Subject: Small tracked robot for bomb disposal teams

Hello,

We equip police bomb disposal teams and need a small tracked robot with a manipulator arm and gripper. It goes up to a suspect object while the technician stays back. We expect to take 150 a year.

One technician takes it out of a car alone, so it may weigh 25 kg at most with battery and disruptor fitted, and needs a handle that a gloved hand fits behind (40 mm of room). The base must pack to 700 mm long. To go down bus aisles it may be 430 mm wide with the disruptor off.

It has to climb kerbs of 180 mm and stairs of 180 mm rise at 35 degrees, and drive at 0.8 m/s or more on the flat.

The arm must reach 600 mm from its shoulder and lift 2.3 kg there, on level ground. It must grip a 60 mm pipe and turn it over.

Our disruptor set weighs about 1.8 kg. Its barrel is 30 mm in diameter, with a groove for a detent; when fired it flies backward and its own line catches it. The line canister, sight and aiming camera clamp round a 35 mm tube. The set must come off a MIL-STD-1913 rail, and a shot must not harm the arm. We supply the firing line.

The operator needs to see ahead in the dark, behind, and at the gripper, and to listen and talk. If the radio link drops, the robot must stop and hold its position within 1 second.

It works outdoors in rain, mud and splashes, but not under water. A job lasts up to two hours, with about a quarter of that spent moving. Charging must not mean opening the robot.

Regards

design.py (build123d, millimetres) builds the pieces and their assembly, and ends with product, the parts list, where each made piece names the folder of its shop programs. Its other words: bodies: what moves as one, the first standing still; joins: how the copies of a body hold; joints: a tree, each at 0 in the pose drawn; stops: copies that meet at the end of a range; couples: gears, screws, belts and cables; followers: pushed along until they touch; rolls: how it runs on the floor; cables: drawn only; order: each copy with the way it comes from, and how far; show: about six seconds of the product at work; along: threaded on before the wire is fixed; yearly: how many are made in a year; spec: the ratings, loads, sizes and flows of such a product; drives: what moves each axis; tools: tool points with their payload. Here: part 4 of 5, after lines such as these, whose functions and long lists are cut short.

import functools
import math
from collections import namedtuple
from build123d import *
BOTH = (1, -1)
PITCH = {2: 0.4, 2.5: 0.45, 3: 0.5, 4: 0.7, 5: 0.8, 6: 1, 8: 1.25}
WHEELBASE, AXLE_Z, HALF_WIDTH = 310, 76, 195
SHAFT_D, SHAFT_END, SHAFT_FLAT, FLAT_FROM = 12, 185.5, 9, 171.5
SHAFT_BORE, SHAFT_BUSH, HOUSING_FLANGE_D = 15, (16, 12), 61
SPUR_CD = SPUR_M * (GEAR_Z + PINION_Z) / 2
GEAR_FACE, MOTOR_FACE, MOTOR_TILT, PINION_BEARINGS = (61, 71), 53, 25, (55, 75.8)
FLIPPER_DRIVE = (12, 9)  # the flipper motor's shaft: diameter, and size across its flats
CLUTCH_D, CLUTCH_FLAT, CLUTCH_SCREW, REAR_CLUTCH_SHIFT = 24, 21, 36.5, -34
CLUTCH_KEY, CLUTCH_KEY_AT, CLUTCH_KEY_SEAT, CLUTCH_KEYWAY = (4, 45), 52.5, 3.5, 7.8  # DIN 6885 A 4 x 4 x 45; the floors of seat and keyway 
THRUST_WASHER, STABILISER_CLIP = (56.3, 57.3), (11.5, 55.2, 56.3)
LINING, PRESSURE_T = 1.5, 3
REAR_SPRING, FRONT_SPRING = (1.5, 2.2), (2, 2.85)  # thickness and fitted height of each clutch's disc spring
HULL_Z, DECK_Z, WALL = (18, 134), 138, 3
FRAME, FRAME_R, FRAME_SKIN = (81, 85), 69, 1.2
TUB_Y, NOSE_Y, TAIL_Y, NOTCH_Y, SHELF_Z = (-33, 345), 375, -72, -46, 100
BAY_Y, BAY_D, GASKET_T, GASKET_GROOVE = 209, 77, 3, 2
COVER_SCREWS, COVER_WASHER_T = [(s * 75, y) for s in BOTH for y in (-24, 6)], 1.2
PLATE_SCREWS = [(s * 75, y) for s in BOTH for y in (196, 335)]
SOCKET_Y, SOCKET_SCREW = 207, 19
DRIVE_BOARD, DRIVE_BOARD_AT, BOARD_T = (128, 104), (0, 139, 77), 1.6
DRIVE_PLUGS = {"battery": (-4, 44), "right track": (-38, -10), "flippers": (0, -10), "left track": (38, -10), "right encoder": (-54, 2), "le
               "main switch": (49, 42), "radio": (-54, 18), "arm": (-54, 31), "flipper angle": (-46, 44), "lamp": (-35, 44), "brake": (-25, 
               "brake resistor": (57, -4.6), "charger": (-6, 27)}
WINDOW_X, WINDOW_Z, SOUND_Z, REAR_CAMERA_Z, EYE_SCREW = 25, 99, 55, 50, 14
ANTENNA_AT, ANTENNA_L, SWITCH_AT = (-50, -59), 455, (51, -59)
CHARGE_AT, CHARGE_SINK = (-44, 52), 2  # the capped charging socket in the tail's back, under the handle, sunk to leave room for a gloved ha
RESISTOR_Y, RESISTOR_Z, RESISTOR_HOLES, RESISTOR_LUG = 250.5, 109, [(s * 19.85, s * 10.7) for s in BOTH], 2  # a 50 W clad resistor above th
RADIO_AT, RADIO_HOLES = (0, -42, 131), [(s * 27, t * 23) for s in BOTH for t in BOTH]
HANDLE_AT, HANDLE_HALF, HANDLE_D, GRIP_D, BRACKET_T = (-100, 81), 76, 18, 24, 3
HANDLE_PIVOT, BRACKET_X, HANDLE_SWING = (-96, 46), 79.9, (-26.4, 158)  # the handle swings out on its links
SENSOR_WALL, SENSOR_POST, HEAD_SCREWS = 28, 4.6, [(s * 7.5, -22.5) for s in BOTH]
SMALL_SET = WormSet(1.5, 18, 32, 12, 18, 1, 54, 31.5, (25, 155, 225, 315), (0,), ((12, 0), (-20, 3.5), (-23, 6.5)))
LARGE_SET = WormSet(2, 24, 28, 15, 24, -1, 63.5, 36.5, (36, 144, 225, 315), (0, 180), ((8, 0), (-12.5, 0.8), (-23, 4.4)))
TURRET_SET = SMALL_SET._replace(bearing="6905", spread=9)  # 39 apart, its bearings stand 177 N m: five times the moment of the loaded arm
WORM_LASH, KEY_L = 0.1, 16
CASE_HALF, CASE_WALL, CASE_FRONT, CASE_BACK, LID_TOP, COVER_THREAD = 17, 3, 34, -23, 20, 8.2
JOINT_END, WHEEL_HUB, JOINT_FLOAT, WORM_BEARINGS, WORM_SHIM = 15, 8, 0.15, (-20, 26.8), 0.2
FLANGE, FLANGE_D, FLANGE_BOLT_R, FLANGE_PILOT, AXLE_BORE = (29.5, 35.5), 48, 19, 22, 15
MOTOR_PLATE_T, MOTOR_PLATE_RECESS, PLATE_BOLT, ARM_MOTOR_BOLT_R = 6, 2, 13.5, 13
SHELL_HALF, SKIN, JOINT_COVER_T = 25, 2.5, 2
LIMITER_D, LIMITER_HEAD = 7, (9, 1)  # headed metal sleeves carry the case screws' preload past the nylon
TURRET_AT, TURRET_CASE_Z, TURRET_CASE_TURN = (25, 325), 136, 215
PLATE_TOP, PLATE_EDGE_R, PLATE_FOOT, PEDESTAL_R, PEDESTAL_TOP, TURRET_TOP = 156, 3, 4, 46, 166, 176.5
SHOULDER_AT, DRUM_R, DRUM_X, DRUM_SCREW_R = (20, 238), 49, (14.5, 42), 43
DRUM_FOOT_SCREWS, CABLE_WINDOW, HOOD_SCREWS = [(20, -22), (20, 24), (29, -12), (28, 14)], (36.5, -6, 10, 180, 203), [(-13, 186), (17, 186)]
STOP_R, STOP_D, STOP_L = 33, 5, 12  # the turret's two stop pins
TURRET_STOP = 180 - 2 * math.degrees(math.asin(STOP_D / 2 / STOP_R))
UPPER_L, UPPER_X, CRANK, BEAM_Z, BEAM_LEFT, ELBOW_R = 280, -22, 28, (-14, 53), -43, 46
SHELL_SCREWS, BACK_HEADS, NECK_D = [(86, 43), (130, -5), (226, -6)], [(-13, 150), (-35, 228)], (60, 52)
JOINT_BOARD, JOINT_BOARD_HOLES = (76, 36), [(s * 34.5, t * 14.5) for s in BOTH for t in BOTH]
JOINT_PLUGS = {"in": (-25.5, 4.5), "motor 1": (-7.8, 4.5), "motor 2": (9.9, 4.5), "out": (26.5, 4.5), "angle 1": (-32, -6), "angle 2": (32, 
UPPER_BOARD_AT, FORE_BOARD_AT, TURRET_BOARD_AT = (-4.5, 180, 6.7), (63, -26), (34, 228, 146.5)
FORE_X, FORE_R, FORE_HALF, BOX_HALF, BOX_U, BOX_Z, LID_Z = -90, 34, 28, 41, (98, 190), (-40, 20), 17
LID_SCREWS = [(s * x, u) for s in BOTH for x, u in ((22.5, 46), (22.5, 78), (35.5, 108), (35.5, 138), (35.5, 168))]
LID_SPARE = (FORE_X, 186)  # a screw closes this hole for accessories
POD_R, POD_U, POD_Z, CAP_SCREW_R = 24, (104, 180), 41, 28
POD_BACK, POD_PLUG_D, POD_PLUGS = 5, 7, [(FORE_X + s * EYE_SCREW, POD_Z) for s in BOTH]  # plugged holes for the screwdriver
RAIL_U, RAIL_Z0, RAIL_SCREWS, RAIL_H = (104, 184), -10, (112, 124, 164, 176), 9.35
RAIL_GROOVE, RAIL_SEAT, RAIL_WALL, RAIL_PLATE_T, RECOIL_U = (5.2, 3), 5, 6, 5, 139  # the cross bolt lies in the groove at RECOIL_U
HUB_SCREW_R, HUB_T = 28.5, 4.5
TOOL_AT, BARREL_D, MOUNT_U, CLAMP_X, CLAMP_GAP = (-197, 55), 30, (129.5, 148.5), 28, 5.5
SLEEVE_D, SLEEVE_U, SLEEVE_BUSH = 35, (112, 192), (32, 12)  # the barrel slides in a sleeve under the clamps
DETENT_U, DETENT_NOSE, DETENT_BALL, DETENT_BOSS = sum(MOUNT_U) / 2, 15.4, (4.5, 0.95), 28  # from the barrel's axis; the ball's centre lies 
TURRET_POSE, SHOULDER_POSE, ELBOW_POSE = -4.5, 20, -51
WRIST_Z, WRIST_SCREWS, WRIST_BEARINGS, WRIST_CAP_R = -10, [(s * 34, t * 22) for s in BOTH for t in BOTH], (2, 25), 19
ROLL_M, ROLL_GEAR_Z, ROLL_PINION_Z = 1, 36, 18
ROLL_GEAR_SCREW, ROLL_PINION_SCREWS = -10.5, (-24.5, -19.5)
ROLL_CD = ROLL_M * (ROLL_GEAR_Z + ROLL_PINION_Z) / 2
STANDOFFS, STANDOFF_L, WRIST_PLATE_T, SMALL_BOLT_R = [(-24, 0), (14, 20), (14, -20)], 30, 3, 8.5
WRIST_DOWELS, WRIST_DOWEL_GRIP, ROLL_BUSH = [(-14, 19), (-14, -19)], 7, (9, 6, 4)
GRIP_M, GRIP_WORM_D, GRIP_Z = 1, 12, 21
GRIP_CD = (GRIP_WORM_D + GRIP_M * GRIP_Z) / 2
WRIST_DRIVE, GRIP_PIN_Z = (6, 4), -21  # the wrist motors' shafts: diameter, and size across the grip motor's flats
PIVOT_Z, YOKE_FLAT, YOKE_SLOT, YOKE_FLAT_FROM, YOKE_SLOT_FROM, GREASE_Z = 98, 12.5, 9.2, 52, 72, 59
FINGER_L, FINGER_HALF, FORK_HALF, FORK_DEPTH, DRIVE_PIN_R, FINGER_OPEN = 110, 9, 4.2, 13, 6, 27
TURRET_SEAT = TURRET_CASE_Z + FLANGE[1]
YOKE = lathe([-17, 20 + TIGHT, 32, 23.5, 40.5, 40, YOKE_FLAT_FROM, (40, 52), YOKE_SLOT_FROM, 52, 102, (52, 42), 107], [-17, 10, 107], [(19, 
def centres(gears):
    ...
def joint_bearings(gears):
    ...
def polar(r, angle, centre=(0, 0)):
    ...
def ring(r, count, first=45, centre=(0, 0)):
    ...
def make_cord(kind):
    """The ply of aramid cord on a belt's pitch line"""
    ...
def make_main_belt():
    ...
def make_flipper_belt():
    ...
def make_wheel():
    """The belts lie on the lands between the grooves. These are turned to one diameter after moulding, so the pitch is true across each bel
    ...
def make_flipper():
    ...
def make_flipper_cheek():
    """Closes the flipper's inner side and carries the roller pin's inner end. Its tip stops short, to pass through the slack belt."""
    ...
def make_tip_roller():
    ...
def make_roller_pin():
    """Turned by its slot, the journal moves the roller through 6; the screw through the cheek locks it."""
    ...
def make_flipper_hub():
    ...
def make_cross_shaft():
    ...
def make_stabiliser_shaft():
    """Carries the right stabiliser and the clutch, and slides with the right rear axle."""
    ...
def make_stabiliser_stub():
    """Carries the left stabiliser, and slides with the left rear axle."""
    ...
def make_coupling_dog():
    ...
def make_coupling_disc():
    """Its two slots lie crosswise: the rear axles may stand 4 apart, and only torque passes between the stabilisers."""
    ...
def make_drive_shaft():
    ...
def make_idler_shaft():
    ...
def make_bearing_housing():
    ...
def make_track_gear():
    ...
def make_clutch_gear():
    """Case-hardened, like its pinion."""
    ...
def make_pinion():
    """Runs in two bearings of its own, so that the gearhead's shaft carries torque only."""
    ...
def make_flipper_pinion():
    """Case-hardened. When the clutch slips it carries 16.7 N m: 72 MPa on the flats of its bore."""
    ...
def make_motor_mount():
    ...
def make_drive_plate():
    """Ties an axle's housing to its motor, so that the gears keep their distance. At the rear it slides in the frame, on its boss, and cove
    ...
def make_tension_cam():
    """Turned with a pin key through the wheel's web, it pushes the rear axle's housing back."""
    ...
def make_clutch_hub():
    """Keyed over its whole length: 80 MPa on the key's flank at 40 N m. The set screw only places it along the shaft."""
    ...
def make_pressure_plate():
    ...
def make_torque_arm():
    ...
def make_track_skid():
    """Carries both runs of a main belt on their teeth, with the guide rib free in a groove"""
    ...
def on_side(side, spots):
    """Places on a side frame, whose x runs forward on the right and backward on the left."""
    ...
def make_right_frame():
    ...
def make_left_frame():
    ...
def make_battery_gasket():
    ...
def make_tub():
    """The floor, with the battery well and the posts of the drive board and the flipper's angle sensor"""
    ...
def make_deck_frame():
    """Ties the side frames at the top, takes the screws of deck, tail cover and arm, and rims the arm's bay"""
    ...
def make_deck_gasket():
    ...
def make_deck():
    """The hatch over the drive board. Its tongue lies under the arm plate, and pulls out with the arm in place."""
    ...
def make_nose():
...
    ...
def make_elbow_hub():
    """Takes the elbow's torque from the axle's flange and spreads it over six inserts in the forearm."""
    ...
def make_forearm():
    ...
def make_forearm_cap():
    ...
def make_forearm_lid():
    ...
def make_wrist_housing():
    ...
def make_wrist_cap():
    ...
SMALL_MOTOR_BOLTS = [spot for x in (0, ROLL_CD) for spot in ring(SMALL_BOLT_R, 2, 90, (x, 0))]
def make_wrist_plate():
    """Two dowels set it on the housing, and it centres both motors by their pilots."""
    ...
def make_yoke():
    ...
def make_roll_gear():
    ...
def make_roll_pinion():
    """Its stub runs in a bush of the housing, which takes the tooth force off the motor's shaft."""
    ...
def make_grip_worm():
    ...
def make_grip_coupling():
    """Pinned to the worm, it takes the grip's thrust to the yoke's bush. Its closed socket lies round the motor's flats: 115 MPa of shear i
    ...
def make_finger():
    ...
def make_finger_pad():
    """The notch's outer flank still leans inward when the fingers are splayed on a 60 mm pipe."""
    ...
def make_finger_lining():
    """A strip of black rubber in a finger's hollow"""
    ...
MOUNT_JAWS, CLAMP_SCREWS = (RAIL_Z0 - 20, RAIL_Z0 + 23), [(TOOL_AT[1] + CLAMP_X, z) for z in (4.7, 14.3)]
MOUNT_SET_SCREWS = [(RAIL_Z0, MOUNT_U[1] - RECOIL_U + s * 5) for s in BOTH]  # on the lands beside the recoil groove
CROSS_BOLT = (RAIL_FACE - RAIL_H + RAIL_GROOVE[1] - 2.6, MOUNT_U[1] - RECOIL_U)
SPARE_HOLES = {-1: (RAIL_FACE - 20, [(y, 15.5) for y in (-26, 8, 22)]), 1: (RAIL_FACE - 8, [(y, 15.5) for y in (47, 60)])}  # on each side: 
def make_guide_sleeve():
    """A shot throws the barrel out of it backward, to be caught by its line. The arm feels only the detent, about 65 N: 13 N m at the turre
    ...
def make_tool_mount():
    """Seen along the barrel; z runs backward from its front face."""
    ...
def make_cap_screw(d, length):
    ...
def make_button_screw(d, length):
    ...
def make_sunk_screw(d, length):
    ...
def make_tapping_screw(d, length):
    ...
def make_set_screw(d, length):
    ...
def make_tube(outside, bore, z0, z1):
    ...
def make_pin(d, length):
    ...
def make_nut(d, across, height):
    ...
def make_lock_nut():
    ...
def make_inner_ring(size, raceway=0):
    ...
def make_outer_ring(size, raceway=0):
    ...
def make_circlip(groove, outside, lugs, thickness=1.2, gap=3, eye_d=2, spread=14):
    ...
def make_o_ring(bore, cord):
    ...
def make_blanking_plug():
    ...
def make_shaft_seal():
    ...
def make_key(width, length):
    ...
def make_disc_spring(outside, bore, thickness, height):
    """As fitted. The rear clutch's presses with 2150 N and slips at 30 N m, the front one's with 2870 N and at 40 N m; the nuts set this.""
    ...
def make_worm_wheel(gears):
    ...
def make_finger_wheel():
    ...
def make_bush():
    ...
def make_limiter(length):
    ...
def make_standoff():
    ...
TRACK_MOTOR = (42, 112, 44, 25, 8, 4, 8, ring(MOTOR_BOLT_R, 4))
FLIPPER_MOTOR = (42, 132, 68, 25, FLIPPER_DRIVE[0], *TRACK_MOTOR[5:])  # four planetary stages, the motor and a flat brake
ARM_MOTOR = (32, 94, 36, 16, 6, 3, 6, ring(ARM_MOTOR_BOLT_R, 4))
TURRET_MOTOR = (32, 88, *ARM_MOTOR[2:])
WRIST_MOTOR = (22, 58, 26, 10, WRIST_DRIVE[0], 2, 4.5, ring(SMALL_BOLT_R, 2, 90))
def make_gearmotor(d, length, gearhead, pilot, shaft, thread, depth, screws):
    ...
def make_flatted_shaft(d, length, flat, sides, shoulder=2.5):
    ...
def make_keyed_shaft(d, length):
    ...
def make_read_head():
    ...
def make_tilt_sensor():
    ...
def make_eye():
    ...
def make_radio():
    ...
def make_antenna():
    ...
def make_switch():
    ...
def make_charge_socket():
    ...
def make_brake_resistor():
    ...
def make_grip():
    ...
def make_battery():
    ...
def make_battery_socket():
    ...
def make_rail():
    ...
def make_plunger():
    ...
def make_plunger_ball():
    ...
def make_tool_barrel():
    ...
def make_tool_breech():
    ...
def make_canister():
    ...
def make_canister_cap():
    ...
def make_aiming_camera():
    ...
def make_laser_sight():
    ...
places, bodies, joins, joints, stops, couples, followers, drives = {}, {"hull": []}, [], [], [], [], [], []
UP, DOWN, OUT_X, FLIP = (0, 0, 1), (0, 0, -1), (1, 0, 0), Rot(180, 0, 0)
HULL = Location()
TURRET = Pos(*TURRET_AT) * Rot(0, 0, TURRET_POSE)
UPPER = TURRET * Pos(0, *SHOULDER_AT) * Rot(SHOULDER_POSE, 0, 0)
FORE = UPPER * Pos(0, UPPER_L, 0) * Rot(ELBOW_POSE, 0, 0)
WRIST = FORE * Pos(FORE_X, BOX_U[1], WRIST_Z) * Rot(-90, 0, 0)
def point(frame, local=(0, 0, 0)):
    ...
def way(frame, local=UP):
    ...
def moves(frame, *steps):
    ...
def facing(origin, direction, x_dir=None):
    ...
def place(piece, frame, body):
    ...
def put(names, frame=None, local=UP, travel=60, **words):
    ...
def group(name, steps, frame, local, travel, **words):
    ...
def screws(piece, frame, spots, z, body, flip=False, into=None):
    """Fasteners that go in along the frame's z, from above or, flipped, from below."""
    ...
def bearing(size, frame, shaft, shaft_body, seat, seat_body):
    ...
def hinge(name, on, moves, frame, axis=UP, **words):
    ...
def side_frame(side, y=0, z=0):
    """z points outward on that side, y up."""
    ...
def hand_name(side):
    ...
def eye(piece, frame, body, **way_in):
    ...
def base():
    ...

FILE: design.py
def worm_joint(joint, at, gears, body, axle_at, axle_body, sense, rating):
    """The steps of one worm joint, with its case at one frame and its axle at another; sense is the axle's turn in the case for each degree of the joint."""
    hand, x = gears.hand, Vector(*way(at.inverse() * axle_at, OUT_X))
    names = {"turret": ("Turret case", "Turret lid", "Turret axle", "Worm wheel", "Worm"), "shoulder": ("Shoulder case", "Shoulder lid", "Joint axle", "Shoulder wheel", "Shoulder worm"),
             "elbow": ("Worm case", "Joint lid", "Joint axle", "Worm wheel", "Worm")}[joint]
    worm_line = at * facing((0, hand * centres(gears), 0), OUT_X, (0, -hand, 0))
    worm_at = worm_line * Rot(0, 0, hand * gears.teeth * math.degrees(math.atan2(x.Y, x.X)))
    motor_at, turning = worm_line * Pos(0, 0, CASE_FRONT + MOTOR_PLATE_T) * FLIP, joint + " worm"
    case, lid, axle, wheel, worm = (place(*copy) for copy in zip(names, (at, at, axle_at, axle_at, worm_at), (body, body, axle_body, axle_body, turning)))
    low, high = (bearing(gears.bearing, at * Pos(0, 0, z), axle, axle_body, seat, body) for z, seat in zip(joint_bearings(gears), (case, lid)))
    end, spacers = joint_bearings(gears)[0], [put(place("Turret spacer", axle_at * side, axle_body), at, DOWN, 50) for side in (Pos(), FLIP) if gears.spread]
    far, near = bearing("7900", worm_line * Pos(0, 0, WORM_BEARINGS[0]), None, turning, case, body), bearing("7200", worm_line * Pos(0, 0, WORM_BEARINGS[1]), worm, turning, None, body)
    shim = place("Worm shim", worm_line * Pos(0, 0, CASE_FRONT + MOTOR_PLATE_RECESS - WORM_SHIM), body)  # chosen last, to take up the end play
    dowel, magnet = place("Pin 4x10", axle_at * Pos(*FLANGE_DOWEL, FLANGE[0]), axle_body), place("Magnet ring 25", axle_at * Pos(0, 0, end - 7), axle_body)
    joins.extend([[dowel, axle, "press"], [magnet, axle, "glue"]])
    name = joint.title() + " motor"
    motor = place(name, motor_at, body), place(name + " shaft", worm_at * Pos(0, 0, CASE_FRONT + MOTOR_PLATE_T) * FLIP, turning)
    head_at = at * Rot(0, 0, 90 + 90 * hand) * Pos(0, 0, -CASE_HALF - gears.spread) * FLIP
    hinge(turning, body, turning, worm_line)
    couples.append({"follows": turning, "drive": joint, "ratio": hand * sense * gears.teeth, "between": [worm, wheel]})
    drives.append({"joint": joint, "by": list(motor), **rating})
    spindle = [put(axle), put(dowel, at, UP, 15), put(place("Joint O-ring", axle_at * Pos(0, 0, 2.8 - end), axle_body), in_place="opened"), put(lid, at, DOWN, 65), put(high, at, DOWN, 60), *spacers[:1]]
    spindle += [put(place("Key", key * Pos(9, 0), axle_body), key, OUT_X, 10) for key in [axle_at * Rot(0, 0, turn) for turn in gears.keys]] + [put(wheel, at, DOWN, 45), *spacers[1:]]
    drive = [put(place("Motor plate", worm_line * Pos(0, 0, CASE_FRONT), body)), put(motor, worm_line, UP, 15),
             screws("Sunk screw M3x8", worm_line, ring(ARM_MOTOR_BOLT_R, 4), CASE_FRONT + MOTOR_PLATE_RECESS, body, True), put(shim, worm_line, DOWN, 8)]
    steps = [put(case), put(low, at, UP, 45), put(far, at, OUT_X, 62)] + group(joint + " spindle", spindle, at, UP, 55)
    steps += [put(place("Circlip 25", axle_at * Pos(0, 0, end - 1.2), axle_body), in_place="opened"), put(magnet, at, DOWN, 10)]
    steps += group(turning, [put(worm), put(near, at, OUT_X, 12)], at, OUT_X, 62, lead=math.pi * gears.module, at=point(worm_line))
    steps += group(joint + " drive", drive, at, OUT_X, 15) + [screws("Cap screw M3x12", worm_line, ring(PLATE_BOLT * 2**0.5, 4), CASE_FRONT + MOTOR_PLATE_T, body)]
    return steps + [put(place("Read head", head_at, body), at, DOWN, 12), screws("Cap screw M2.5x6", head_at, HEAD_SCREWS, 2, body)]


def wrist():
    """Roll and grip drives, yoke and fingers: one unit that slides into the front of the forearm."""
    at, face = WRIST, -STANDOFF_L - WRIST_PLATE_T
    housing, yoke, worm, gear = place("Wrist housing", at, "forearm"), place("Yoke", at, "wrist"), place("Grip worm", at, "grip worm"), place("Roll gear", at, "wrist")
    back, front = (bearing("6804", at * Pos(0, 0, z), yoke, "wrist", None, "forearm") for z in WRIST_BEARINGS)
    bushes = [place("Bush", at * Pos(0, 0, YOKE_SLOT_FROM), "wrist"), place("Bush", at * Pos(0, 0, YOKE["outside"][0]) * FLIP, "wrist")]
    coupling, cross_pin = place("Grip coupling", at, "grip worm"), place("Pin 3x14", at * facing((-7, 0, GRIP_PIN_Z), OUT_X), "grip worm")
    joins.extend([bush, yoke, "press"] for bush in bushes)
    joins.append([cross_pin, coupling, "press"])
    hinge("wrist roll", "forearm", "wrist", at)
    hinge("grip worm", "wrist", "grip worm", at)
    hand = [put(yoke), put(bushes[0], at, UP, 50), put(bushes[1], at, DOWN, 12), put(place("Wrist O-ring", at * Pos(0, 0, 34.6), "wrist"), in_place="opened"), put(worm, at, UP, 140),
            put(coupling, at, DOWN, 12), put(cross_pin, at, OUT_X, 18), screws("Button screw M4x8", at * facing((0, 0, GREASE_Z), (0, -1, 0)), [(0, 0)], YOKE_FLAT, "wrist")]
    wheels = []
    for side in BOTH:
        body, pivot = f"{hand_name(side)} finger", at * Rot(0, 0, 90 - 90 * side) * Pos(GRIP_CD, 0, PIVOT_Z) * Rot(90, 0, 0)
        finger, rubber, lining = place("Finger", pivot, body), place("Finger pad", pivot * Pos(0, 0, -10), body), place("Finger lining", pivot * Pos(0, 0, -FINGER_HALF), body)
        wheels.append(place("Finger wheel", pivot * Rot(0, 0, 90 + 90 * side), body))
        peg, pin = place("Pin 3x18", pivot * Pos(0, DRIVE_PIN_R, -FINGER_HALF), body), place("Pin 5x24", pivot * Pos(0, 0, -12), "wrist")
        joins.extend([[rubber, finger, "glue"], [lining, finger, "glue"], [peg, finger, "press"], [pin, yoke, "press"]])
        hinge("gripper" if side > 0 else body, "wrist", body, pivot, DOWN, range=[0, FINGER_OPEN])
        hand += group(body, [put(finger), put(lining, pivot, (-1, 0, 0), 20), put(rubber, pivot, (-1, 1, 0), 15), put(wheels[-1], pivot, (0, -1, 0), 30), put(peg, pivot, UP, 22)], pivot, OUT_X, 45) + [put(pin, pivot, UP, 30)]
    line = at * Pos(ROLL_CD, 0)
    turning = line * Rot(0, 0, 180 / ROLL_PINION_Z)
    pinion = place("Roll pinion", turning, "roll pinion")
    roll = place("Roll motor", line * Pos(0, 0, face), "forearm"), place("Roll motor shaft", turning * Pos(0, 0, face), "roll pinion")
    grip = place("Grip motor", at * Pos(0, 0, face), "forearm"), place("Grip motor shaft", at * Pos(0, 0, face), "grip worm")
    hinge("roll pinion", "forearm", "roll pinion", line)
    couples.extend([{"follows": "roll pinion", "drive": "wrist roll", "ratio": -ROLL_GEAR_Z / ROLL_PINION_Z, "between": [pinion, gear]},
                    {"follows": "grip worm", "drive": "gripper", "ratio": -GRIP_Z, "between": [worm, wheels[0]]},
                    {"follows": "left finger", "drive": "grip worm", "ratio": -1 / GRIP_Z, "between": [wheels[1], worm]}])
    # The gripper's torque is that of both fingers
    drives.extend([{"joint": "wrist roll", "by": list(roll), "rated": 3, "peak": 4, "speed": 80}, {"joint": "gripper", "by": list(grip), "rated": 10, "peak": 13.5, "speed": 7.6, "with": "wrist roll"}])
    motors = [put(place("Wrist plate", at * Pos(0, 0, face), "forearm")), put(roll, at, DOWN, 25), put(grip, at, DOWN, 25), screws("Cap screw M2x6", at, SMALL_MOTOR_BOLTS, -STANDOFF_L, "forearm"),
              put(pinion, at, UP, 20), put([place("Set screw M3x4", turning * facing((6.5, 0, z), OUT_X), "roll pinion") for z in ROLL_PINION_SCREWS], turning, OUT_X, 6)]
    bush = place("Pinion bush", line, "forearm")
    joins.append([bush, housing, "press"])
    # A tube through the housing backs the front bearing's inner ring as the yoke is pressed in; the back bearing follows from behind
    steps = [put(housing), put(bush, at, DOWN, 8), put(front, at, UP, 15), put(place("Wrist cap", at, "forearm"), at, UP, 10),
             screws("Cap screw M2.5x10", at, ring(WRIST_CAP_R, 4), 36.5, "forearm")] + group("hand", hand, at, UP, 75)
    grubs = [screws("Set screw M4x6", at * Rot(0, 0, a) * facing((0, 0, ROLL_GEAR_SCREW), OUT_X), [(0, 0)], 16, "wrist") for a in (0, 90)]
    steps += [put(back, at, DOWN, 30), put(gear, at, DOWN, 35), *grubs, put(place("Circlip 20", at * Pos(0, 0, -15.2), "wrist"), in_place="opened"),
              put([place("Standoff", at * Pos(*spot), "forearm") for spot in STANDOFFS], at, DOWN, 25), screws("Pin 4x40", at, WRIST_DOWELS, WRIST_DOWEL_GRIP, "forearm", True, housing)]
    return steps + group("wrist motors", motors, at, DOWN, 35) + [screws("Cap screw M3x8", at, STANDOFFS, face, "forearm", True)]


def tool_set():
    mount_at = FORE * facing((0, MOUNT_U[1], 0), (0, -1, 0), OUT_X)
    at, ahead, left = FORE * Pos(TOOL_AT[0], 0, TOOL_AT[1]), (0, 1, 0), mount_at * facing((0, 0, 0), (-1, 0, 0), UP)
    mount = place("Tool mount", mount_at, "forearm")
    barrel, breech = (place(piece, at, "barrel") for piece in ("Tool barrel", "Tool breech"))
    canister, cap, camera, sight = (place(piece, at, "forearm") for piece in ("Line canister", "Canister cap", "Aiming camera", "Laser sight"))
    bore, nose = at * facing((0, 0, 0), ahead, DOWN), at * Pos(0, DETENT_U, -DETENT_NOSE)
    sleeve, plunger, ball = place("Guide sleeve", bore, "forearm"), place("Ball plunger", nose, "forearm"), place("Plunger ball", nose, "detent")
    bushes = [place("Barrel bush", bore * Pos(0, 0, u), "forearm") for u in (SLEEVE_U[0], SLEEVE_U[1] - SLEEVE_BUSH[1])]
    joins.extend([[piece, sleeve, "clamp"] for piece in (mount, canister, camera, sight)] + [[bush, sleeve, "press"] for bush in bushes])
    joints.append({"name": "recoil", "type": "slide", "on": "forearm", "moves": "barrel", "at": point(at, (0, DETENT_U, 0)), "axis": way(bore, DOWN), "range": [0, 180], "comes_out": True, "holds_by": [ball, barrel]})
    joints.append({"name": "detent", "type": "slide", "on": "forearm", "moves": "detent", "at": point(nose), "axis": way(nose, DOWN), "range": [-0.2, 1.3]})
    followers.append({"joint": "detent", "between": [ball, barrel], "toward": -1})
    stops.append({"joint": "recoil", "at": 0, "between": [barrel, sleeve]})
    spares = [screws("Cap screw M3x6", left, [(z, y) for y, z in spots], -face, "forearm", side > 0) for side, (face, spots) in SPARE_HOLES.items()]
    steps = group("tool mount", [put(mount)] + spares, FORE, (0, -1, 0), 50)
    steps += [screws("Cap screw M5x40", FORE, [(CROSS_BOLT[0], RECOIL_U)], MOUNT_JAWS[0], "forearm", True),
              screws("Set screw M4x10", left, [(z, y) for y, z in MOUNT_SET_SCREWS], RAIL_H + 10 - RAIL_FACE, "forearm")]
    steps += group("guide", [put(sleeve), put(bushes[0], bore, DOWN, 15), put(bushes[1], bore, UP, 15), put([canister, cap], bore, DOWN, 100)], bore, DOWN, 90)
    steps += [screws("Cap screw M5x25", left, [(z, y) for y, z in CLAMP_SCREWS], 12 - TOOL_AT[0], "forearm"), put([barrel, breech], bore, DOWN, 180), put([plunger, ball], nose, DOWN, 20)]
    return steps + [put(camera, at, ahead, 150), put(sight, at, ahead, 130)]


def arm():
    """Each link goes on open, and is closed when its leads are plugged in."""
    turret_case, shoulder_case, elbow_case = TURRET_CASE.location, UPPER * SHOULDER_CASE.location, UPPER * ELBOW_CASE.location
    turret_axle, shoulder_axle, elbow_axle = TURRET * TURRET_AXLE.location, TURRET * SHOULDER_AXLE.location, FORE * ELBOW_AXLE.location
    turret_range = [-TURRET_STOP - TURRET_POSE, TURRET_STOP - TURRET_POSE]
    hinge("turret", "hull", "turret", turret_axle, range=turret_range)
    hinge("shoulder", "turret", "upper arm", shoulder_axle, range=[-30 - SHOULDER_POSE, 180 - SHOULDER_POSE])
    hinge("elbow", "upper arm", "forearm", elbow_axle, DOWN, range=[-150 - ELBOW_POSE, 150 - ELBOW_POSE])
    flange_screws = lambda at, body: screws("Cap screw M4x12", at, FLANGE_BOLTS, FLANGE[1] + 6, body)

    def case_screws(at, gears, shell):
        return [screws("Short limiter", at, case_bolts(gears), SHELL_HALF, "upper arm", into=shell), screws("Button screw M4x16", at, case_bolts(gears), SHELL_HALF + LIMITER_HEAD[1], "upper arm")]

    def cover(at, gears):
        frame = at * Rot(0, 0, 90 + 90 * gears.hand) * Pos(0, 0, -SHELL_HALF) * FLIP
        return [put(place("Joint cover", frame, "upper arm"), frame, UP, 15), screws("Long limiter", frame, cover_bolts(SMALL_SET), JOINT_COVER_T, "upper arm"),
                screws("Button screw M4x18", frame, cover_bolts(SMALL_SET), JOINT_COVER_T + LIMITER_HEAD[1], "upper arm")]

    board, plate, disc = Pos(*TURRET_BOARD_AT) * FLIP, place("Arm plate", HULL, "hull"), place("Turret", TURRET, "turret")
    fixed = screws("Pin 5x12", HULL, [PLATE_STOP], TURRET_CASE_Z + LID_TOP + 0.5, "hull", into=plate)
    moving = screws("Pin 5x12", TURRET, [DISC_STOP], TURRET_TOP, "turret", True, disc)
    stops.extend({"joint": "turret", "at": end, "between": moving["put"] + fixed["put"]} for end in turret_range)
    steps = [put(plate), fixed, put(place("Joint board", board, "hull"), HULL, DOWN, 20), screws("Cap screw M3x6", board, JOINT_BOARD_HOLES, BOARD_T, "hull"),
             put(place("Arm gasket", Pos(0, 0, DECK_Z - (GASKET_T - GASKET_GROOVE) / 2), "hull"), HULL, DOWN, 10)]
    steps += group("turret joint", worm_joint("turret", turret_case, TURRET_SET, "hull", turret_axle, "turret", 1, {"rated": 14, "peak": 16, "speed": 40}), HULL, DOWN, 60)
    turret = [put(disc), moving, put(place("Shoulder drum", TURRET, "turret"), HULL, UP, 20), screws("Sunk screw M4x12", TURRET, DRUM_FOOT_SCREWS, TURRET_SEAT, "turret", True)]
    steps += [screws("Button screw M4x16", turret_case, case_bolts(TURRET_SET), SHELL_HALF, "hull")] + group("turret", turret, HULL, UP, 20) + [screws("Sunk screw M4x10", TURRET, FLANGE_BOLTS, TURRET_TOP, "turret")]
    steps += [put(place("Turret cap", TURRET, "turret"), path=moves(TURRET, (0, 0, 2), (-30, 0, 0))), screws("Button screw M3x6", TURRET * side_frame(-1), on_side(-1, HOOD_SCREWS), 1.5 - DRUM_X[0], "turret")]

    left, board = (-1, 0, 0), UPPER * UPPER_BOARD.location
    right_shell, left_shell = place("Right shell", UPPER, "upper arm"), place("Left shell", UPPER, "upper arm")
    upper = [put(right_shell), put(place("Joint board", board, "upper arm"), board, UP, 45), screws("Short tapping screw", board, JOINT_BOARD_HOLES, BOARD_T, "upper arm")]
    upper += group("shoulder joint", worm_joint("shoulder", shoulder_case, LARGE_SET, "upper arm", shoulder_axle, "turret", -1, {"rated": 35, "peak": 40, "speed": 15, "brake": True}), UPPER, left, 70)
    upper += case_screws(shoulder_case, LARGE_SET, right_shell)
    upper += group("elbow joint", worm_joint("elbow", elbow_case, SMALL_SET, "upper arm", elbow_axle, "forearm", -1, {"rated": 22, "peak": 25, "speed": 24, "brake": True}), UPPER, left, 50)
    steps += group("upper arm", upper + cover(elbow_case, SMALL_SET), UPPER, left, 80) + [flange_screws(shoulder_axle, "turret")]
    steps += [put(left_shell, UPPER, left, 60)] + case_screws(elbow_case, SMALL_SET, left_shell) + cover(shoulder_case, LARGE_SET)
    steps.append(screws("Tapping screw", UPPER * side_frame(-1), on_side(-1, SHELL_SCREWS), 3 - UPPER_X, "upper arm"))

    forearm, lid, rail = place("Forearm", FORE, "forearm"), place("Forearm lid", FORE, "forearm"), FORE * facing((RAIL_FACE, 0, RAIL_Z0), left, UP)
    board, cap = FORE * Pos(FORE_X, *FORE_BOARD_AT) * Rot(0, 0, 90), FORE * side_frame(-1) * Pos(0, 0, FORE_HALF - FORE_X) * Rot(0, 0, 120)
    fore = [put(forearm), screws("Insert M4", WRIST, WRIST_SCREWS, 0, "forearm", into=forearm), screws("Insert M4", elbow_axle, HUB_SCREWS, FLANGE[1] + HUB_T, "forearm", True, forearm),
            put(place("Elbow hub", elbow_axle, "forearm"), elbow_axle, DOWN, 10), screws("Sunk screw M4x12", elbow_axle, HUB_SCREWS, FLANGE[1], "forearm", True),
            put(place("Rail plate", FORE * Plane.YZ.offset(RAIL_FACE + RAIL_WALL).location, "forearm"), path=moves(FORE, (8, 0, 0), (0, 0, 60))),
            put(place("Tool rail", rail, "forearm"), rail, UP, 15), screws("Button screw M5x16", rail, [(0, u) for u in RAIL_SCREWS], RAIL_SEAT, "forearm"),
            put(place("Wrist board", board, "forearm"), path=moves(FORE, (0, 4.6, 0), (0, 0, 7), (0, 25, 0), (0, 0, 70))),
            screws("Tapping screw", board, [h for h in JOINT_BOARD_HOLES if h[0] > 0], BOARD_T, "forearm")]
    fore += group("wrist", wrist(), WRIST, UP, 100) + [screws("Button screw M4x12", WRIST, WRIST_SCREWS, 5, "forearm")]
    steps += group("forearm", fore, FORE, left, 40) + [flange_screws(elbow_axle, "forearm"), put(place("Forearm cap", cap, "forearm"), cap, UP, 15), screws("Tapping screw", cap, ring(CAP_SCREW_R + 0.5, 3, 0), 2.5, "forearm")]
    steps += group("lid", [put(lid)] + eye("Camera", FORE * facing((FORE_X, POD_U[1] - 10, POD_Z), (0, 1, 0), OUT_X), "forearm", path=moves(FORE, (0, -14, 0), (0, 0, -45))) + [
        screws("Blanking plug", FORE * Plane.XZ.location, POD_PLUGS, -POD_U[0], "forearm", into=lid), screws("Short tapping screw", FORE, [LID_SPARE], BOX_Z[1], "forearm")], FORE, UP, 30)
    steps.append(screws("Tapping screw", FORE, [(FORE_X + x, u) for x, u in LID_SCREWS], BOX_Z[1], "forearm"))
    steps = group("arm", steps, HULL, UP, 60) + [screws("Button screw M5x12", HULL, PLATE_SCREWS, DECK_Z + PLATE_FOOT, "hull")]
    drum = TURRET * side_frame(1, *SHOULDER_AT) * Pos(0, 0, DRUM_X[1])
    return steps + [put(place("Shoulder cover", drum, "turret"), drum, UP, 15), screws("Cap screw M3x10", drum, ring(DRUM_SCREW_R, 6, 30), 5, "turret")] + tool_set()


def copies(piece, shape):
    return [frame * shape for frame in places[piece]]


# Wiring
# Rails: battery 14.4 V, 60 A, through the 50 A fuse to the relay and, through a 3 A fuse of its own, to the main switch.
#   The charge socket in the tail feeds the pack with 4 A through a diode and a 5 A fuse, 2 cores.
#   Switched rail 14.4 V, 1.2 A: radio computer (0.6 A), 5 V converter and 12 V regulator. With the switch off, nothing behind it is live.
#   12 V, 0.5 A: the relay's coil and all gate drivers.
#   Motor rail 14.4 V, 49 A with every drive at its limit, through the 50 A relay, which the switch and the watchdog open:
#   three bridges, three brakes (0.2 A each, 1.5 A fuse) and the arm trunk (10.5 A, 15 A fuse).
#   Above 17.9 V a chopper puts the 1.2 ohm brake resistor across it, 2 cores; a suppressor diode backs it up.
#   5 V, 2 A on the drive board (lamp) and on each arm board (arm camera); 3.3 V, 0.6 A on each board (controller, CAN, encoders; on the drive board also the tilt sensor).
# Drive board: right and left track motor (7 A, limited to 17 A) and flipper motor (3.5 A, limited to 4 A), each on a MOSFET bridge with a shunt and a 2-core cable;
#   track encoder, thermistor and brake, 7 cores each; flipper brake, 2 cores; flipper angle head, 3 cores; lamp and main switch, 2 cores each.
# Radio computer: supply, CAN and arm video, 6 cores from the drive board; front and rear camera, speaker, microphone and antenna on leads of their own.
# Arm trunk (supply, CAN, video): drive board, a loop that lets the arm be lifted to its plug (8 cores, the supply on 2 x 2 of 0.75 mm2), turret board;
#   then 6 cores (the supply on 0.75 mm2, behind an 8 A fuse) through the hollow turret and shoulder axles, upper arm board, hollow elbow axle, wrist board.
#   The 6-way plug of each of these leads passes the axles' bores and the drum's window. The cores lie loose in a sleeve and twist along each bore.
# Joint boards (turret; shoulder and elbow): 2.4 A a motor, limited to 2.7 A. Wrist board (roll and grip): 0.7 A, limited to 0.93 A. These limits set the peak torques.
#   Each motor has a DRV8874 and a cable with its encoder and, at shoulder and elbow, its brake (0.15 A); the three angle heads have 3 cores each, the arm camera 4.
# All five brakes are sprung, on low-side switches: they hold tracks, flippers, shoulder and elbow when the motor rail is off.
def cable(d, *legs, colour="black"):
    """A cable by its corners, which are rounded to three diameters; each leg is a body, a frame and corners in it."""
    corners = [(body, Vector(*point(frame, corner))) for body, frame, *spots in legs for corner in spots]
    ways = [(b - a).normalized() for (_, a), (_, b) in zip(corners, corners[1:])]
    through = [(*corners[0], ways[0])]
    for (body, corner), before, after in zip(corners[1:], ways, ways[1:]):
        setback = 3 * d * math.tan(math.radians(before.get_angle(after)) / 2)
        through += [(body, corner - before * setback, before), (body, corner + after * setback, after)]
    through.append((*corners[-1], ways[-1]))
    return {"d": d, "finish": colour + " rubber", "through": [[body, [round(v, 2) for v in at], [round(v, 4) for v in heading]] for body, at, heading in through]}


def in_hull(*corners):
    return "hull", HULL, *corners


def drive_plug(name, height, dx=0):
    """Down into a plug of the drive board."""
    x, y = DRIVE_PLUGS[name]
    return "hull", Pos(*DRIVE_BOARD_AT), (x + dx, y, height), (x + dx, y, BOARD_T + 4)


def joint_plug(body, board, name, height, leaving=False):
    x, y = JOINT_PLUGS[name]
    return body, board, *[(x, y, height), (x, y, BOARD_T + 3)][::-1 if leaving else 1]

def hull_cables():
    right, left = (polar(SPUR_CD, s * MOTOR_TILT, (0, AXLE_Z)) for s in BOTH)
    flipper, (end, short) = (WHEELBASE - SPUR_CD, AXLE_Z), (motor[1] - MOTOR_FACE - 4.5 for motor in (TRACK_MOTOR, FLIPPER_MOTOR))
    lead = lambda x, axis, angle, length: [(x, *polar(r, angle, axis)) for r in (18, 18 + length)]
    radio_front, radio_under, over = RADIO_AT[1] + 27, RADIO_AT[2] - 16, 123.3
    cables = [cable(4, in_hull((dx + s * 3, SOCKET_Y, 77), (dx + s * 3, SOCKET_Y, 106)), drive_plug("battery", 29, s * 3.6), colour=colour) for s, dx, colour in ((1, 0, "red"), (-1, -2, "black"))]
    return cables + [
        cable(4.5, in_hull(*lead(-end, right, 20, 30)), drive_plug("right track", 35)),
        cable(3, in_hull(*lead(-end, right, -5, 22), (-56, 110, 98)), drive_plug("right encoder", 25)),
        cable(4.5, in_hull(*lead(end, left, 45, 26), (44, 86, 108)), drive_plug("left track", 35)),
        cable(3, in_hull(*lead(end, left, 25, 16), (56, 82, 97)), drive_plug("left encoder", 25)),
        cable(4.5, in_hull(*lead(short, flipper, 155, 28), (47, 213, 100), (25, 186, 119)), drive_plug("flippers", 39)),
        cable(2.5, in_hull(*lead(short, flipper, 175, 12), (20, 220, 96), (-20, 220, 96)), drive_plug("brake", 21)),
        cable(2, in_hull((-SENSOR_WALL - 3.3, WHEELBASE - 4.5, 57.5), (-31.3, 287, 57.5), (-31, 287, 103), (-46, 240, 103)), drive_plug("flipper angle", 28)),
        cable(2.5, in_hull((*SWITCH_AT, SHELF_Z - 18), (*SWITCH_AT, 66), (49, -33, 66), (49, -33, over), (49, 75, over)), drive_plug("main switch", 42)),
        cable(3, in_hull((CHARGE_AT[0], TAIL_Y + CHARGE_SINK + 16, CHARGE_AT[1]), (CHARGE_AT[0], -34, CHARGE_AT[1]), (CHARGE_AT[0], -34, over), (CHARGE_AT[0], 72, over), (-46, 100, 103), (-22, 122, 101)), drive_plug("charger", 23)),
        cable(4, in_hull((FRAME[0] - 8, RESISTOR_Y - 25, RESISTOR_Z), (FRAME[0] - 8, 205, RESISTOR_Z), (70, 175, 108)), drive_plug("brake resistor", 31)),
        cable(2.5, in_hull((WINDOW_X, NOSE_Y - 20, WINDOW_Z), (WINDOW_X, 344, WINDOW_Z), (8, 330, 96), (8, 290, 100), (0, 259, 100.5), (-35, 225, 100)), drive_plug("lamp", 25)),
        cable(4, in_hull((-17, radio_front, 120), (-17, 5, 120), (-24, 28, over), (-36, 75, over)), drive_plug("radio", 43)),
        cable(3, in_hull((-9, radio_front, 120), (-9, 5, 120), (-9, 28, over), (-9, 75, over), (-14, 160, 110), (-22, 250, 107), (-WINDOW_X, 300, 107), (-WINDOW_X, 330, WINDOW_Z), (-WINDOW_X, NOSE_Y - 20, WINDOW_Z))),
        *[cable(2, in_hull((x, radio_front, 120), (x, 5, 120), (x, 28, over), (x, 75, over), (x, 160, 119), (x, 185, 118), (x, 205, 109), (x, 228, 108), (x, 250, 107), (x, 285, 106), (x, 315, 89), (s * 15, 338, 78), (s * WINDOW_X, 350, SOUND_Z), (s * WINDOW_X, NOSE_Y - 9, SOUND_Z))) for s, x in ((1, 3), (-1, -3))],
        cable(3, in_hull((0, TAIL_Y + 20, REAR_CAMERA_Z), (0, -36, REAR_CAMERA_Z), (0, -36, radio_under))),
        cable(3, in_hull((-16, ANTENNA_AT[1], radio_under), (-16, ANTENNA_AT[1], 72), (*ANTENNA_AT, 72), (*ANTENNA_AT, SHELF_Z - 10)))]


def arm_cables():
    turret, upper, fore = Pos(*TURRET_BOARD_AT) * FLIP, UPPER * UPPER_BOARD.location, FORE * Pos(FORE_X, *FORE_BOARD_AT) * Rot(0, 0, 90)
    case, shoulder, elbow = TURRET_CASE.location, UPPER * SHOULDER_CASE.location, UPPER * ELBOW_CASE.location
    (tx, ty), (sy, sz), small, large = TURRET_AT, SHOULDER_AT, centres(SMALL_SET), centres(LARGE_SET)
    short, tail = (CASE_FRONT + MOTOR_PLATE_T + motor[1] - 4.5 for motor in (TURRET_MOTOR, ARM_MOTOR))
    behind, cover = -CASE_HALF - 2.8, -SHELL_HALF - 3.8  # the cable's height behind a worm case and under a joint cover
    wrist_end = BOX_U[1] - STANDOFF_L - WRIST_PLATE_T - WRIST_MOTOR[1]
    head_lead = lambda hand, spread=0: [(x, -hand * y, behind - spread) for x, y in ((4.5, 18.2), (11, 16.5), (20, 12))]
    plug, tool = drive_plug("arm", 41), FORE * Pos(TOOL_AT[0], 0, TOOL_AT[1])
    return [
        cable(5, (*plug[:2], *plug[:1:-1]), in_hull((-70, 188, 118), (-70, 188, 72), (-70, 219, 72), (-70, 219, 109), (-38, 198, 111.5)), joint_plug("hull", turret, "in", 35)),
        cable(3, ("hull", case, (short, small + 9, -9), (short, small + 22, -22)), joint_plug("hull", turret, "motor 1", 32)),
        cable(2, ("hull", case, *head_lead(1, TURRET_SET.spread), (32, -11, behind - TURRET_SET.spread), (44, -10, -24), (75, 35, -24)), joint_plug("hull", turret, "angle 1", 26)),
        cable(4, joint_plug("hull", turret, "out", 42, True), in_hull((60, 270, 104), (tx + 4.6, ty - 1.9, 87)),
              ("turret", TURRET, (4.8, -1.5, 186.5), (31.5, -1.5, 186.5), (31.5, 4, 205), (31.5, sy - 4, sz - 3)),
              ("upper arm", shoulder, (-5, -1, 20), (-5, -1, cover), (15.5, 3, cover), (23.3, 4, behind), (45, 0, behind)),
              ("upper arm", UPPER, (UPPER_X + behind, 100, 8), (-37, 126, 4)), joint_plug("upper arm", upper, "in", 32)),
        cable(3, ("upper arm", shoulder, (tail, -large - 9, -9)), ("upper arm", UPPER, (-36.5, 141.5, 9.5)), joint_plug("upper arm", upper, "motor 1", 31)),
        cable(2, ("upper arm", shoulder, *head_lead(-1), (42, 10, behind)), ("upper arm", UPPER, (UPPER_X + behind, 66, 27), (UPPER_X + behind, 100, 16), (-38, 122, 9)), joint_plug("upper arm", upper, "angle 1", 28)),
        cable(3, ("upper arm", elbow, (tail, small - 9, 9), (tail, small - 18, 14.5)), joint_plug("upper arm", upper, "motor 2", 31)),
        cable(2, ("upper arm", elbow, *head_lead(1), (40, -5, behind), (46, 1, -12), (52, 5, -1)), joint_plug("upper arm", upper, "angle 2", 19)),
        cable(4, joint_plug("upper arm", upper, "out", 32, True), ("upper arm", elbow, (47, 5, 14.5), (45, 4, behind), (23.5, 0, behind), (15.5, 0, cover), (-5, 0, cover), (-5, 0, 20)),
              ("forearm", FORE, (-66, 0, 0), (FORE_X - JOINT_PLUGS["in"][1], 0, 0)), joint_plug("forearm", fore, "in", 32)),
        cable(3, ("forearm", FORE, (FORE_X, wrist_end, WRIST_Z + 4), (FORE_X, 93, WRIST_Z + 4), (FORE_X - 1, 79, 8)), joint_plug("forearm", fore, "motor 1", 32)),
        cable(3, ("forearm", FORE, (FORE_X + ROLL_CD - 5, wrist_end, WRIST_Z + 4), (FORE_X + ROLL_CD - 6, 92.5, WRIST_Z + 5)), joint_plug("forearm", fore, "motor 2", 33)),
        cable(3, ("forearm", FORE, (FORE_X, POD_U[1] - 20, POD_Z), (FORE_X, 122, POD_Z), (FORE_X + 3, 116, 7)), joint_plug("forearm", fore, "camera", 33)),
        cable(3, ("barrel", tool, (-6, -21, 32), (-14, -60, 38)), ("forearm", tool, (-32, -90, 27)), colour="white")]  # the barrel's line pays out of its canister


cables = hull_cables() + arm_cables()
order = base() + arm()

if __name__ == "__main__":
    assembly = Compound(children=[
        *copies("Tub", make_tub()),  # Tub
        *copies("Deck frame", make_deck_frame()),  # Deck frame
        *copies("Nose", make_nose()),  # Nose
        *copies("Tail", make_tail()),  # Tail
        *copies("Deck", make_deck()),  # Deck
        *copies("Tail cover", make_tail_cover()),  # Tail cover
        *copies("Deck gasket", make_deck_gasket()),  # Deck gasket
        *copies("Battery gasket", make_battery_gasket()),  # Battery gasket
        *copies("Right frame", make_right_frame()),  # Right frame
        *copies("Left frame", make_left_frame()),  # Left frame
        *copies("Track skid", make_track_skid()),  # Track skid
        *copies("Bearing housing", make_bearing_housing()),  # Bearing housing
        *copies("Drive shaft", make_drive_shaft()),  # Drive shaft
        *copies("Idler shaft", make_idler_shaft()),  # Idler shaft
        *copies("Wheel", make_wheel()),  # Wheel
        *copies("Main belt", make_main_belt()),  # Main belt
        *copies("Flipper belt", make_flipper_belt()),  # Flipper belt
        *copies("Flipper", make_flipper()),  # Flipper
        *copies("Flipper cheek", make_flipper_cheek()),  # Flipper cheek
        *copies("Flipper hub", make_flipper_hub()),  # Flipper hub
        *copies("Tip roller", make_tip_roller()),  # Tip roller
        *copies("Roller pin", make_roller_pin()),  # Roller pin
        *copies("Cross shaft", make_cross_shaft()),  # Cross shaft
        *copies("Stabiliser shaft", make_stabiliser_shaft()),  # Stabiliser shaft
        *copies("Stabiliser stub", make_stabiliser_stub()),  # Stabiliser stub
        *copies("Coupling dog", make_coupling_dog()),  # Coupling dog
        *copies("Coupling disc", make_coupling_disc()),  # Coupling disc
        *copies("Motor mount", make_motor_mount()),  # Motor mount
        *copies("Drive plate", make_drive_plate()),  # Drive plate
        *copies("Tension cam", make_tension_cam()),  # Tension cam
        *copies("Pinion", make_pinion()),  # Pinion
        *copies("Flipper pinion", make_flipper_pinion()),  # Flipper pinion
        *copies("Track gear", make_track_gear()),  # Track gear
        *copies("Clutch gear", make_clutch_gear()),  # Clutch gear
        *copies("Clutch hub", make_clutch_hub()),  # Clutch hub
        *copies("Pressure plate", make_pressure_plate()),  # Pressure plate
        *copies("Torque arm", make_torque_arm()),  # Torque arm
        *copies("Right bracket", make_right_bracket()),  # Right bracket
        *copies("Left bracket", make_left_bracket()),  # Left bracket
        *copies("Handle", make_handle()),  # Handle
        *copies("Handle plug", make_handle_plug()),  # Handle plug
        *copies("Handle link", make_handle_link()),  # Handle link
        *copies("Drive board", make_drive_board()),  # Drive board
        *copies("Joint board", make_joint_board()),  # Joint board
        *copies("Wrist board", make_wrist_board()),  # Wrist board
        *copies("Heat spreader", make_heat_spreader()),  # Heat spreader
        *copies("Thermal pad", make_thermal_pad()),  # Thermal pad
        *copies("Arm plate", make_arm_plate()),  # Arm plate
        *copies("Arm gasket", make_arm_gasket()),  # Arm gasket
        *copies("Turret", make_turret()),  # Turret
        *copies("Shoulder drum", make_shoulder_drum()),  # Shoulder drum
        *copies("Turret cap", make_turret_cap()),  # Turret cap
        *copies("Shoulder cover", make_shoulder_cover()),  # Shoulder cover
        *copies("Right shell", make_right_shell()),  # Right shell
        *copies("Left shell", make_left_shell()),  # Left shell
        *copies("Joint cover", make_joint_cover()),  # Joint cover
        *copies("Forearm", make_forearm()),  # Forearm
        *copies("Forearm lid", make_forearm_lid()),  # Forearm lid
        *copies("Forearm cap", make_forearm_cap()),  # Forearm cap
        *copies("Elbow hub", make_elbow_hub()),  # Elbow hub
        *copies("Rail plate", make_rail_plate()),  # Rail plate
        *copies("Worm case", make_worm_case()),  # Worm case
        *copies("Shoulder case", make_shoulder_case()),  # Shoulder case
        *copies("Turret case", make_turret_case()),  # Turret case
        *copies("Joint lid", make_joint_lid()),  # Joint lid
        *copies("Shoulder lid", make_shoulder_lid()),  # Shoulder lid
        *copies("Turret lid", make_turret_lid()),  # Turret lid
        *copies("Joint axle", make_joint_axle()),  # Joint axle
        *copies("Turret axle", make_turret_axle()),  # Turret axle
        *copies("Turret spacer", make_turret_spacer()),  # Turret spacer
        *copies("Worm", make_worm()),  # Worm
        *copies("Shoulder worm", make_shoulder_worm()),  # Shoulder worm
        *copies("Motor plate", make_motor_plate()),  # Motor plate
        *copies("Wrist housing", make_wrist_housing()),  # Wrist housing
        *copies("Wrist cap", make_wrist_cap()),  # Wrist cap
        *copies("Wrist plate", make_wrist_plate()),  # Wrist plate
        *copies("Yoke", make_yoke()),  # Yoke
        *copies("Roll gear", make_roll_gear()),  # Roll gear
        *copies("Roll pinion", make_roll_pinion()),  # Roll pinion
        *copies("Grip worm", make_grip_worm()),  # Grip worm
        *copies("Grip coupling", make_grip_coupling()),  # Grip coupling
        *copies("Finger", make_finger()),  # Finger
        *copies("Finger pad", make_finger_pad()),  # Finger pad
        *copies("Finger lining", make_finger_lining()),  # Finger lining
        *copies("Tool mount", make_tool_mount()),  # Tool mount
        *copies("Guide sleeve", make_guide_sleeve()),  # Guide sleeve
        *copies("Cap screw M2x6", make_cap_screw(2, 6)),  # Cap screw M2x6
        *copies("Cap screw M2.5x6", make_cap_screw(2.5, 6)),  # Cap screw M2.5x6
        *copies("Cap screw M2.5x10", make_cap_screw(2.5, 10)),  # Cap screw M2.5x10
        *copies("Cap screw M3x6", make_cap_screw(3, 6)),  # Cap screw M3x6
        *copies("Cap screw M3x8", make_cap_screw(3, 8)),  # Cap screw M3x8
        *copies("Cap screw M3x10", make_cap_screw(3, 10)),  # Cap screw M3x10
        *copies("Cap screw M3x12", make_cap_screw(3, 12)),  # Cap screw M3x12
        *copies("Cap screw M4x10", make_cap_screw(4, 10)),  # Cap screw M4x10
        *copies("Cap screw M4x12", make_cap_screw(4, 12)),  # Cap screw M4x12
        *copies("Cap screw M5x25", make_cap_screw(5, 25)),  # Cap screw M5x25
        *copies("Cap screw M5x40", make_cap_screw(5, 40)),  # Cap screw M5x40
        *copies("Button screw M3x6", make_button_screw(3, 6)),  # Button screw M3x6
        *copies("Button screw M4x8", make_button_screw(4, 8)),  # Button screw M4x8
        *copies("Button screw M4x10", make_button_screw(4, 10)),  # Button screw M4x10
        *copies("Button screw M4x12", make_button_screw(4, 12)),  # Button screw M4x12
        *copies("Button screw M4x16", make_button_screw(4, 16)),  # Button screw M4x16
        *copies("Button screw M4x18", make_button_screw(4, 18)),  # Button screw M4x18
        *copies("Button screw M5x8", make_button_screw(5, 8)),  # Button screw M5x8
        *copies("Button screw M5x10", make_button_screw(5, 10)),  # Button screw M5x10
        *copies("Button screw M5x12", make_button_screw(5, 12)),  # Button screw M5x12
        *copies("Button screw M5x16", make_button_screw(5, 16)),  # Button screw M5x16
        *copies("Button screw M6x12", make_button_screw(6, 12)),  # Button screw M6x12
        *copies("Button screw M6x16", make_button_screw(6, 16)),  # Button screw M6x16
        *copies("Sunk screw M3x8", make_sunk_screw(3, 8)),  # Sunk screw M3x8
        *copies("Sunk screw M4x10", make_sunk_screw(4, 10)),  # Sunk screw M4x10
        *copies("Sunk screw M4x12", make_sunk_screw(4, 12)),  # Sunk screw M4x12
        *copies("Sunk screw M4x16", make_sunk_screw(4, 16)),  # Sunk screw M4x16
        *copies("Set screw M3x4", make_set_screw(3, 4)),  # Set screw M3x4
        *copies("Set screw M4x6", make_set_screw(4, 6)),  # Set screw M4x6
        *copies("Set screw M4x10", make_set_screw(4, 10)),  # Set screw M4x10
        *copies("Tapping screw", make_tapping_screw(2.9, 9.5)),  # Tapping screw
        *copies("Short tapping screw", make_tapping_screw(2.9, 6.5)),  # Short tapping screw
        *copies("Long tapping screw", make_tapping_screw(2.9, 13)),  # Long tapping screw
        *copies("Small tapping screw", make_tapping_screw(2.2, 6.5)),  # Small tapping screw
        *copies("Insert M4", make_tube(5, 4, -8, 0)),  # Insert M4
        *copies("Insert M5", make_tube(6, 5, -8, 0)),  # Insert M5
        *copies("Washer M4", make_tube(9, 4.3, 0, 0.8)),  # Washer M4
        *copies("Washer M5", make_tube(15, 5.3, 0, COVER_WASHER_T)),  # Washer M5
        *copies("Panel nut", make_nut(10, 16, 5)),  # Panel nut
        *copies("Clutch nut", make_nut(24, 36, 12)),  # Clutch nut
        *copies("Lock nut M6", make_lock_nut()),  # Lock nut M6
        *copies("Pin 3x10", make_pin(3, 10)),  # Pin 3x10
        *copies("Pin 3x14", make_pin(3, 14)),  # Pin 3x14
        *copies("Pin 3x18", make_pin(3, 18)),  # Pin 3x18
        *copies("Pin 4x10", make_pin(4, 10)),  # Pin 4x10
        *copies("Pin 4x40", make_pin(4, 40)),  # Pin 4x40
        *copies("Pin 5x12", make_pin(STOP_D, STOP_L)),  # Pin 5x12
        *copies("Pin 5x24", make_pin(5, 24)),  # Pin 5x24
        *copies("Joint O-ring", make_o_ring(26, 1.5)),  # Joint O-ring
        *copies("Wrist O-ring", make_o_ring(21.5, 1.5)),  # Wrist O-ring
        *copies("Inner ring 6801", make_inner_ring("6801")),  # Inner ring 6801
        *copies("Outer ring 6801", make_outer_ring("6801")),  # Outer ring 6801
        *copies("Inner ring 6802", make_inner_ring("6802")),  # Inner ring 6802
        *copies("Outer ring 6802", make_outer_ring("6802")),  # Outer ring 6802
        *copies("Inner ring 6804", make_inner_ring("6804")),  # Inner ring 6804
        *copies("Outer ring 6804", make_outer_ring("6804")),  # Outer ring 6804
        *copies("Inner ring 6805", make_inner_ring("6805")),  # Inner ring 6805
        *copies("Outer ring 6805", make_outer_ring("6805")),  # Outer ring 6805
        *copies("Inner ring 6905", make_inner_ring("6905", 0.7)),  # Inner ring 6905
        *copies("Outer ring 6905", make_outer_ring("6905", 0.7)),  # Outer ring 6905
        *copies("Track motor", make_gearmotor(*TRACK_MOTOR)),  # Track motor
        *copies("Track motor shaft", make_keyed_shaft(8, 24)),  # Track motor shaft
        *copies("Flipper motor", make_gearmotor(*FLIPPER_MOTOR)),  # Flipper motor
        *copies("Flipper motor shaft", make_flatted_shaft(FLIPPER_DRIVE[0], 24, FLIPPER_DRIVE[1] / 2, 2, 1.6)),  # Flipper motor shaft
        *copies("Turret motor", make_gearmotor(*TURRET_MOTOR)),  # Turret motor
        *copies("Turret motor shaft", make_flatted_shaft(6, 9, 2, 2)),  # Turret motor shaft
        *copies("Shoulder motor", make_gearmotor(*ARM_MOTOR)),  # Shoulder motor
        *copies("Shoulder motor shaft", make_flatted_shaft(6, 9, 2, 2)),  # Shoulder motor shaft
        *copies("Elbow motor", make_gearmotor(*ARM_MOTOR)),  # Elbow motor
        *copies("Elbow motor shaft", make_flatted_shaft(6, 9, 2, 2)),  # Elbow motor shaft
        *copies("Roll motor", make_gearmotor(*WRIST_MOTOR)),  # Roll motor
        *copies("Roll motor shaft", make_flatted_shaft(WRIST_DRIVE[0], 16, 2.5, 1)),  # Roll motor shaft
        *copies("Grip motor", make_gearmotor(*WRIST_MOTOR)),  # Grip motor
        *copies("Grip motor shaft", make_flatted_shaft(WRIST_DRIVE[0], 8.5, WRIST_DRIVE[1] / 2, 2)),  # Grip motor shaft
        *copies("Inner ring 7900", make_inner_ring("7900", 0.7)),  # Inner ring 7900
        *copies("Outer ring 7900", make_outer_ring("7900", 0.7)),  # Outer ring 7900
        *copies("Inner ring 7200", make_inner_ring("7200")),  # Inner ring 7200
        *copies("Outer ring 7200", make_outer_ring("7200")),  # Outer ring 7200
        *copies("Worm shim", make_tube(29.9, 22, 0, WORM_SHIM)),  # Worm shim
        *copies("Worm wheel", make_worm_wheel(SMALL_SET)),  # Worm wheel
        *copies("Shoulder wheel", make_worm_wheel(LARGE_SET)),  # Shoulder wheel
        *copies("Finger wheel", make_finger_wheel()),  # Finger wheel
        *copies("Main cord", make_cord("main")),  # Main cord
        *copies("Flipper cord", make_cord("flipper")),  # Flipper cord
        *copies("Shaft seal", make_shaft_seal()),  # Shaft seal
        *copies("Blanking plug", make_blanking_plug()),  # Blanking plug
        *copies("Key", make_key(6, KEY_L)),  # Key
        *copies("Clutch key", make_key(*CLUTCH_KEY)),  # Clutch key
        *copies("Circlip 25", make_circlip(23.9, 28.8, 32.7)),  # Circlip 25
        *copies("Circlip 20", make_circlip(19, 23.6, 27)),  # Circlip 20
        *copies("Circlip 12", make_circlip(11.5, 14.9, 18, 1, 1, 1.7, 20)),  # Circlip 12
        *copies("Shaft washer", make_tube(14, 5.3, 0, 1.5)),  # Shaft washer
        *copies("Thrust washer", make_tube(18, SHAFT_D + 0.1, *THRUST_WASHER)),  # Thrust washer
        *copies("Clutch lining", make_tube(48, CLUTCH_D + 0.3, 0, LINING)),  # Clutch lining
        *copies("Disc spring", make_disc_spring(50, 25.4, *REAR_SPRING)),  # Disc spring
        *copies("Heavy disc spring", make_disc_spring(50, 25.4, *FRONT_SPRING)),  # Heavy disc spring
        *copies("Pivot spring", make_disc_spring(12.5, 6.2, 0.7, BRACKET_X - HANDLE_HALF - BRACKET_T)),  # Pivot spring
        *copies("Bush", make_bush()),  # Bush
        *copies("Shaft bush", make_tube(SHAFT_BUSH[0], SHAFT_D + 0.03, 0, SHAFT_BUSH[1])),  # Shaft bush
        *copies("Pinion bush", make_tube(ROLL_BUSH[0], ROLL_BUSH[1], 0, ROLL_BUSH[2])),  # Pinion bush
        *copies("Standoff", make_standoff()),  # Standoff
        *copies("Short limiter", make_limiter(SHELL_HALF - LID_TOP)),  # Short limiter
        *copies("Long limiter", make_limiter(SHELL_HALF + JOINT_COVER_T - CASE_HALF)),  # Long limiter
        *copies("Magnet ring 25", make_tube(32, 25.06, 0, 4)),  # Magnet ring 25
        *copies("Magnet ring 20", make_tube(32, 20.06, 0, 4)),  # Magnet ring 20
        *copies("Read head", make_read_head()),  # Read head
        *copies("Tilt sensor", make_tilt_sensor()),  # Tilt sensor
        *copies("Camera", make_eye()),  # Camera
        *copies("Infrared lamp", make_eye()),  # Infrared lamp
        *copies("Speaker", make_tube(20, 0, -5, 0)),  # Speaker
        *copies("Microphone", make_tube(10, 0, -5, 0)),  # Microphone
        *copies("Radio computer", make_radio()),  # Radio computer
        *copies("Antenna", make_antenna()),  # Antenna
        *copies("Main switch", make_switch()),  # Main switch
        *copies("Handle grip", make_grip()),  # Handle grip
        *copies("Battery", make_battery()),  # Battery
        *copies("Battery socket", make_battery_socket()),  # Battery socket
        *copies("Charge socket", make_charge_socket()),  # Charge socket
        *copies("Brake resistor", make_brake_resistor()),  # Brake resistor
        *copies("Tool rail", make_rail()),  # Tool rail
        *copies("Barrel bush", make_tube(SLEEVE_BUSH[0], BARREL_D + 0.1, 0, SLEEVE_BUSH[1])),  # Barrel bush
        *copies("Ball plunger", make_plunger()),  # Ball plunger
        *copies("Plunger ball", make_plunger_ball()),  # Plunger ball
        *copies("Tool barrel", make_tool_barrel()),  # Tool barrel
        *copies("Tool breech", make_tool_breech()),  # Tool breech
        *copies("Line canister", make_canister()),  # Line canister
        *copies("Canister cap", make_canister_cap()),  # Canister cap
        *copies("Aiming camera", make_aiming_camera()),  # Aiming camera
        *copies("Laser sight", make_laser_sight()),  # Laser sight
    ])


def made(folder, material, finish, **words):
    return {"folder": folder, "material": material, "finish": finish, **words}


def bought(name, finish, grams, **words):
    return {"bought": name, "finish": finish, "grams": grams, **words}


def thread(male, d, start, end, pitch=None):
    return {"male": male, "d": d, "pitch": pitch or PITCH[d], "from": start, "to": end}


def face_threads(motor):
    *_, d, depth, spots = motor
    return [thread(False, d, (x, y, 0), (x, y, -depth)) for x, y in spots]


NYLON, ANODISED, TREAD = "#26272b plastic", "#26272b anodised aluminium", "#2c2e33 rubber"
TOOL, CANISTER = "disruptor, bought complete (inert outer shape)", "line canister with cap and barrel clamp"
PLUNGER = "spring plunger M8 x 16 with a 4.5 mm detent ball, 38 to 68 N"

product = {
    "name": "Tracked bomb disposal robot",
    "yearly": 150,
    "pieces": {
        "Tub": made("tub", "PA6-GF30", NYLON),
        "Deck frame": made("deck_frame", "PA12", NYLON),
        "Nose": made("nose", "PA12", NYLON),
        "Tail": made("tail", "PA12", NYLON),
        "Deck": made("deck", "PA12", NYLON),
        "Tail cover": made("tail_cover", "aluminium 6061-T6", ANODISED),
        "Deck gasket": made("deck_gasket", "foam", "black rubber"),
        "Battery gasket": made("battery_gasket", "foam", "black rubber"),
        "Right frame": made("right_frame", "aluminium 6061-T6", ANODISED),
        "Left frame": made("left_frame", "aluminium 6061-T6", ANODISED),
        "Track skid": made("track_skid", "HDPE", NYLON),
        "Bearing housing": made("bearing_housing", "aluminium 6061-T6", ANODISED),
        "Drive shaft": made("drive_shaft", "aluminium 7075-T6", "aluminium"),
        "Idler shaft": made("idler_shaft", "aluminium 7075-T6", "aluminium"),
        "Wheel": made("wheel", "PA6-GF30", NYLON),
        "Main belt": made("main_belt", "rubber NR", TREAD),
        "Flipper belt": made("flipper_belt", "rubber NR", TREAD),
        "Flipper": made("flipper", "PA6-GF30", NYLON),
        "Flipper cheek": made("flipper_cheek", "aluminium 5052-H32", ANODISED),
        "Flipper hub": made("flipper_hub", "aluminium 7075-T6", "aluminium"),
        "Tip roller": made("tip_roller", "acetal (POM)", "black plastic"),
        "Roller pin": made("roller_pin", "aluminium 7075-T6", ANODISED),
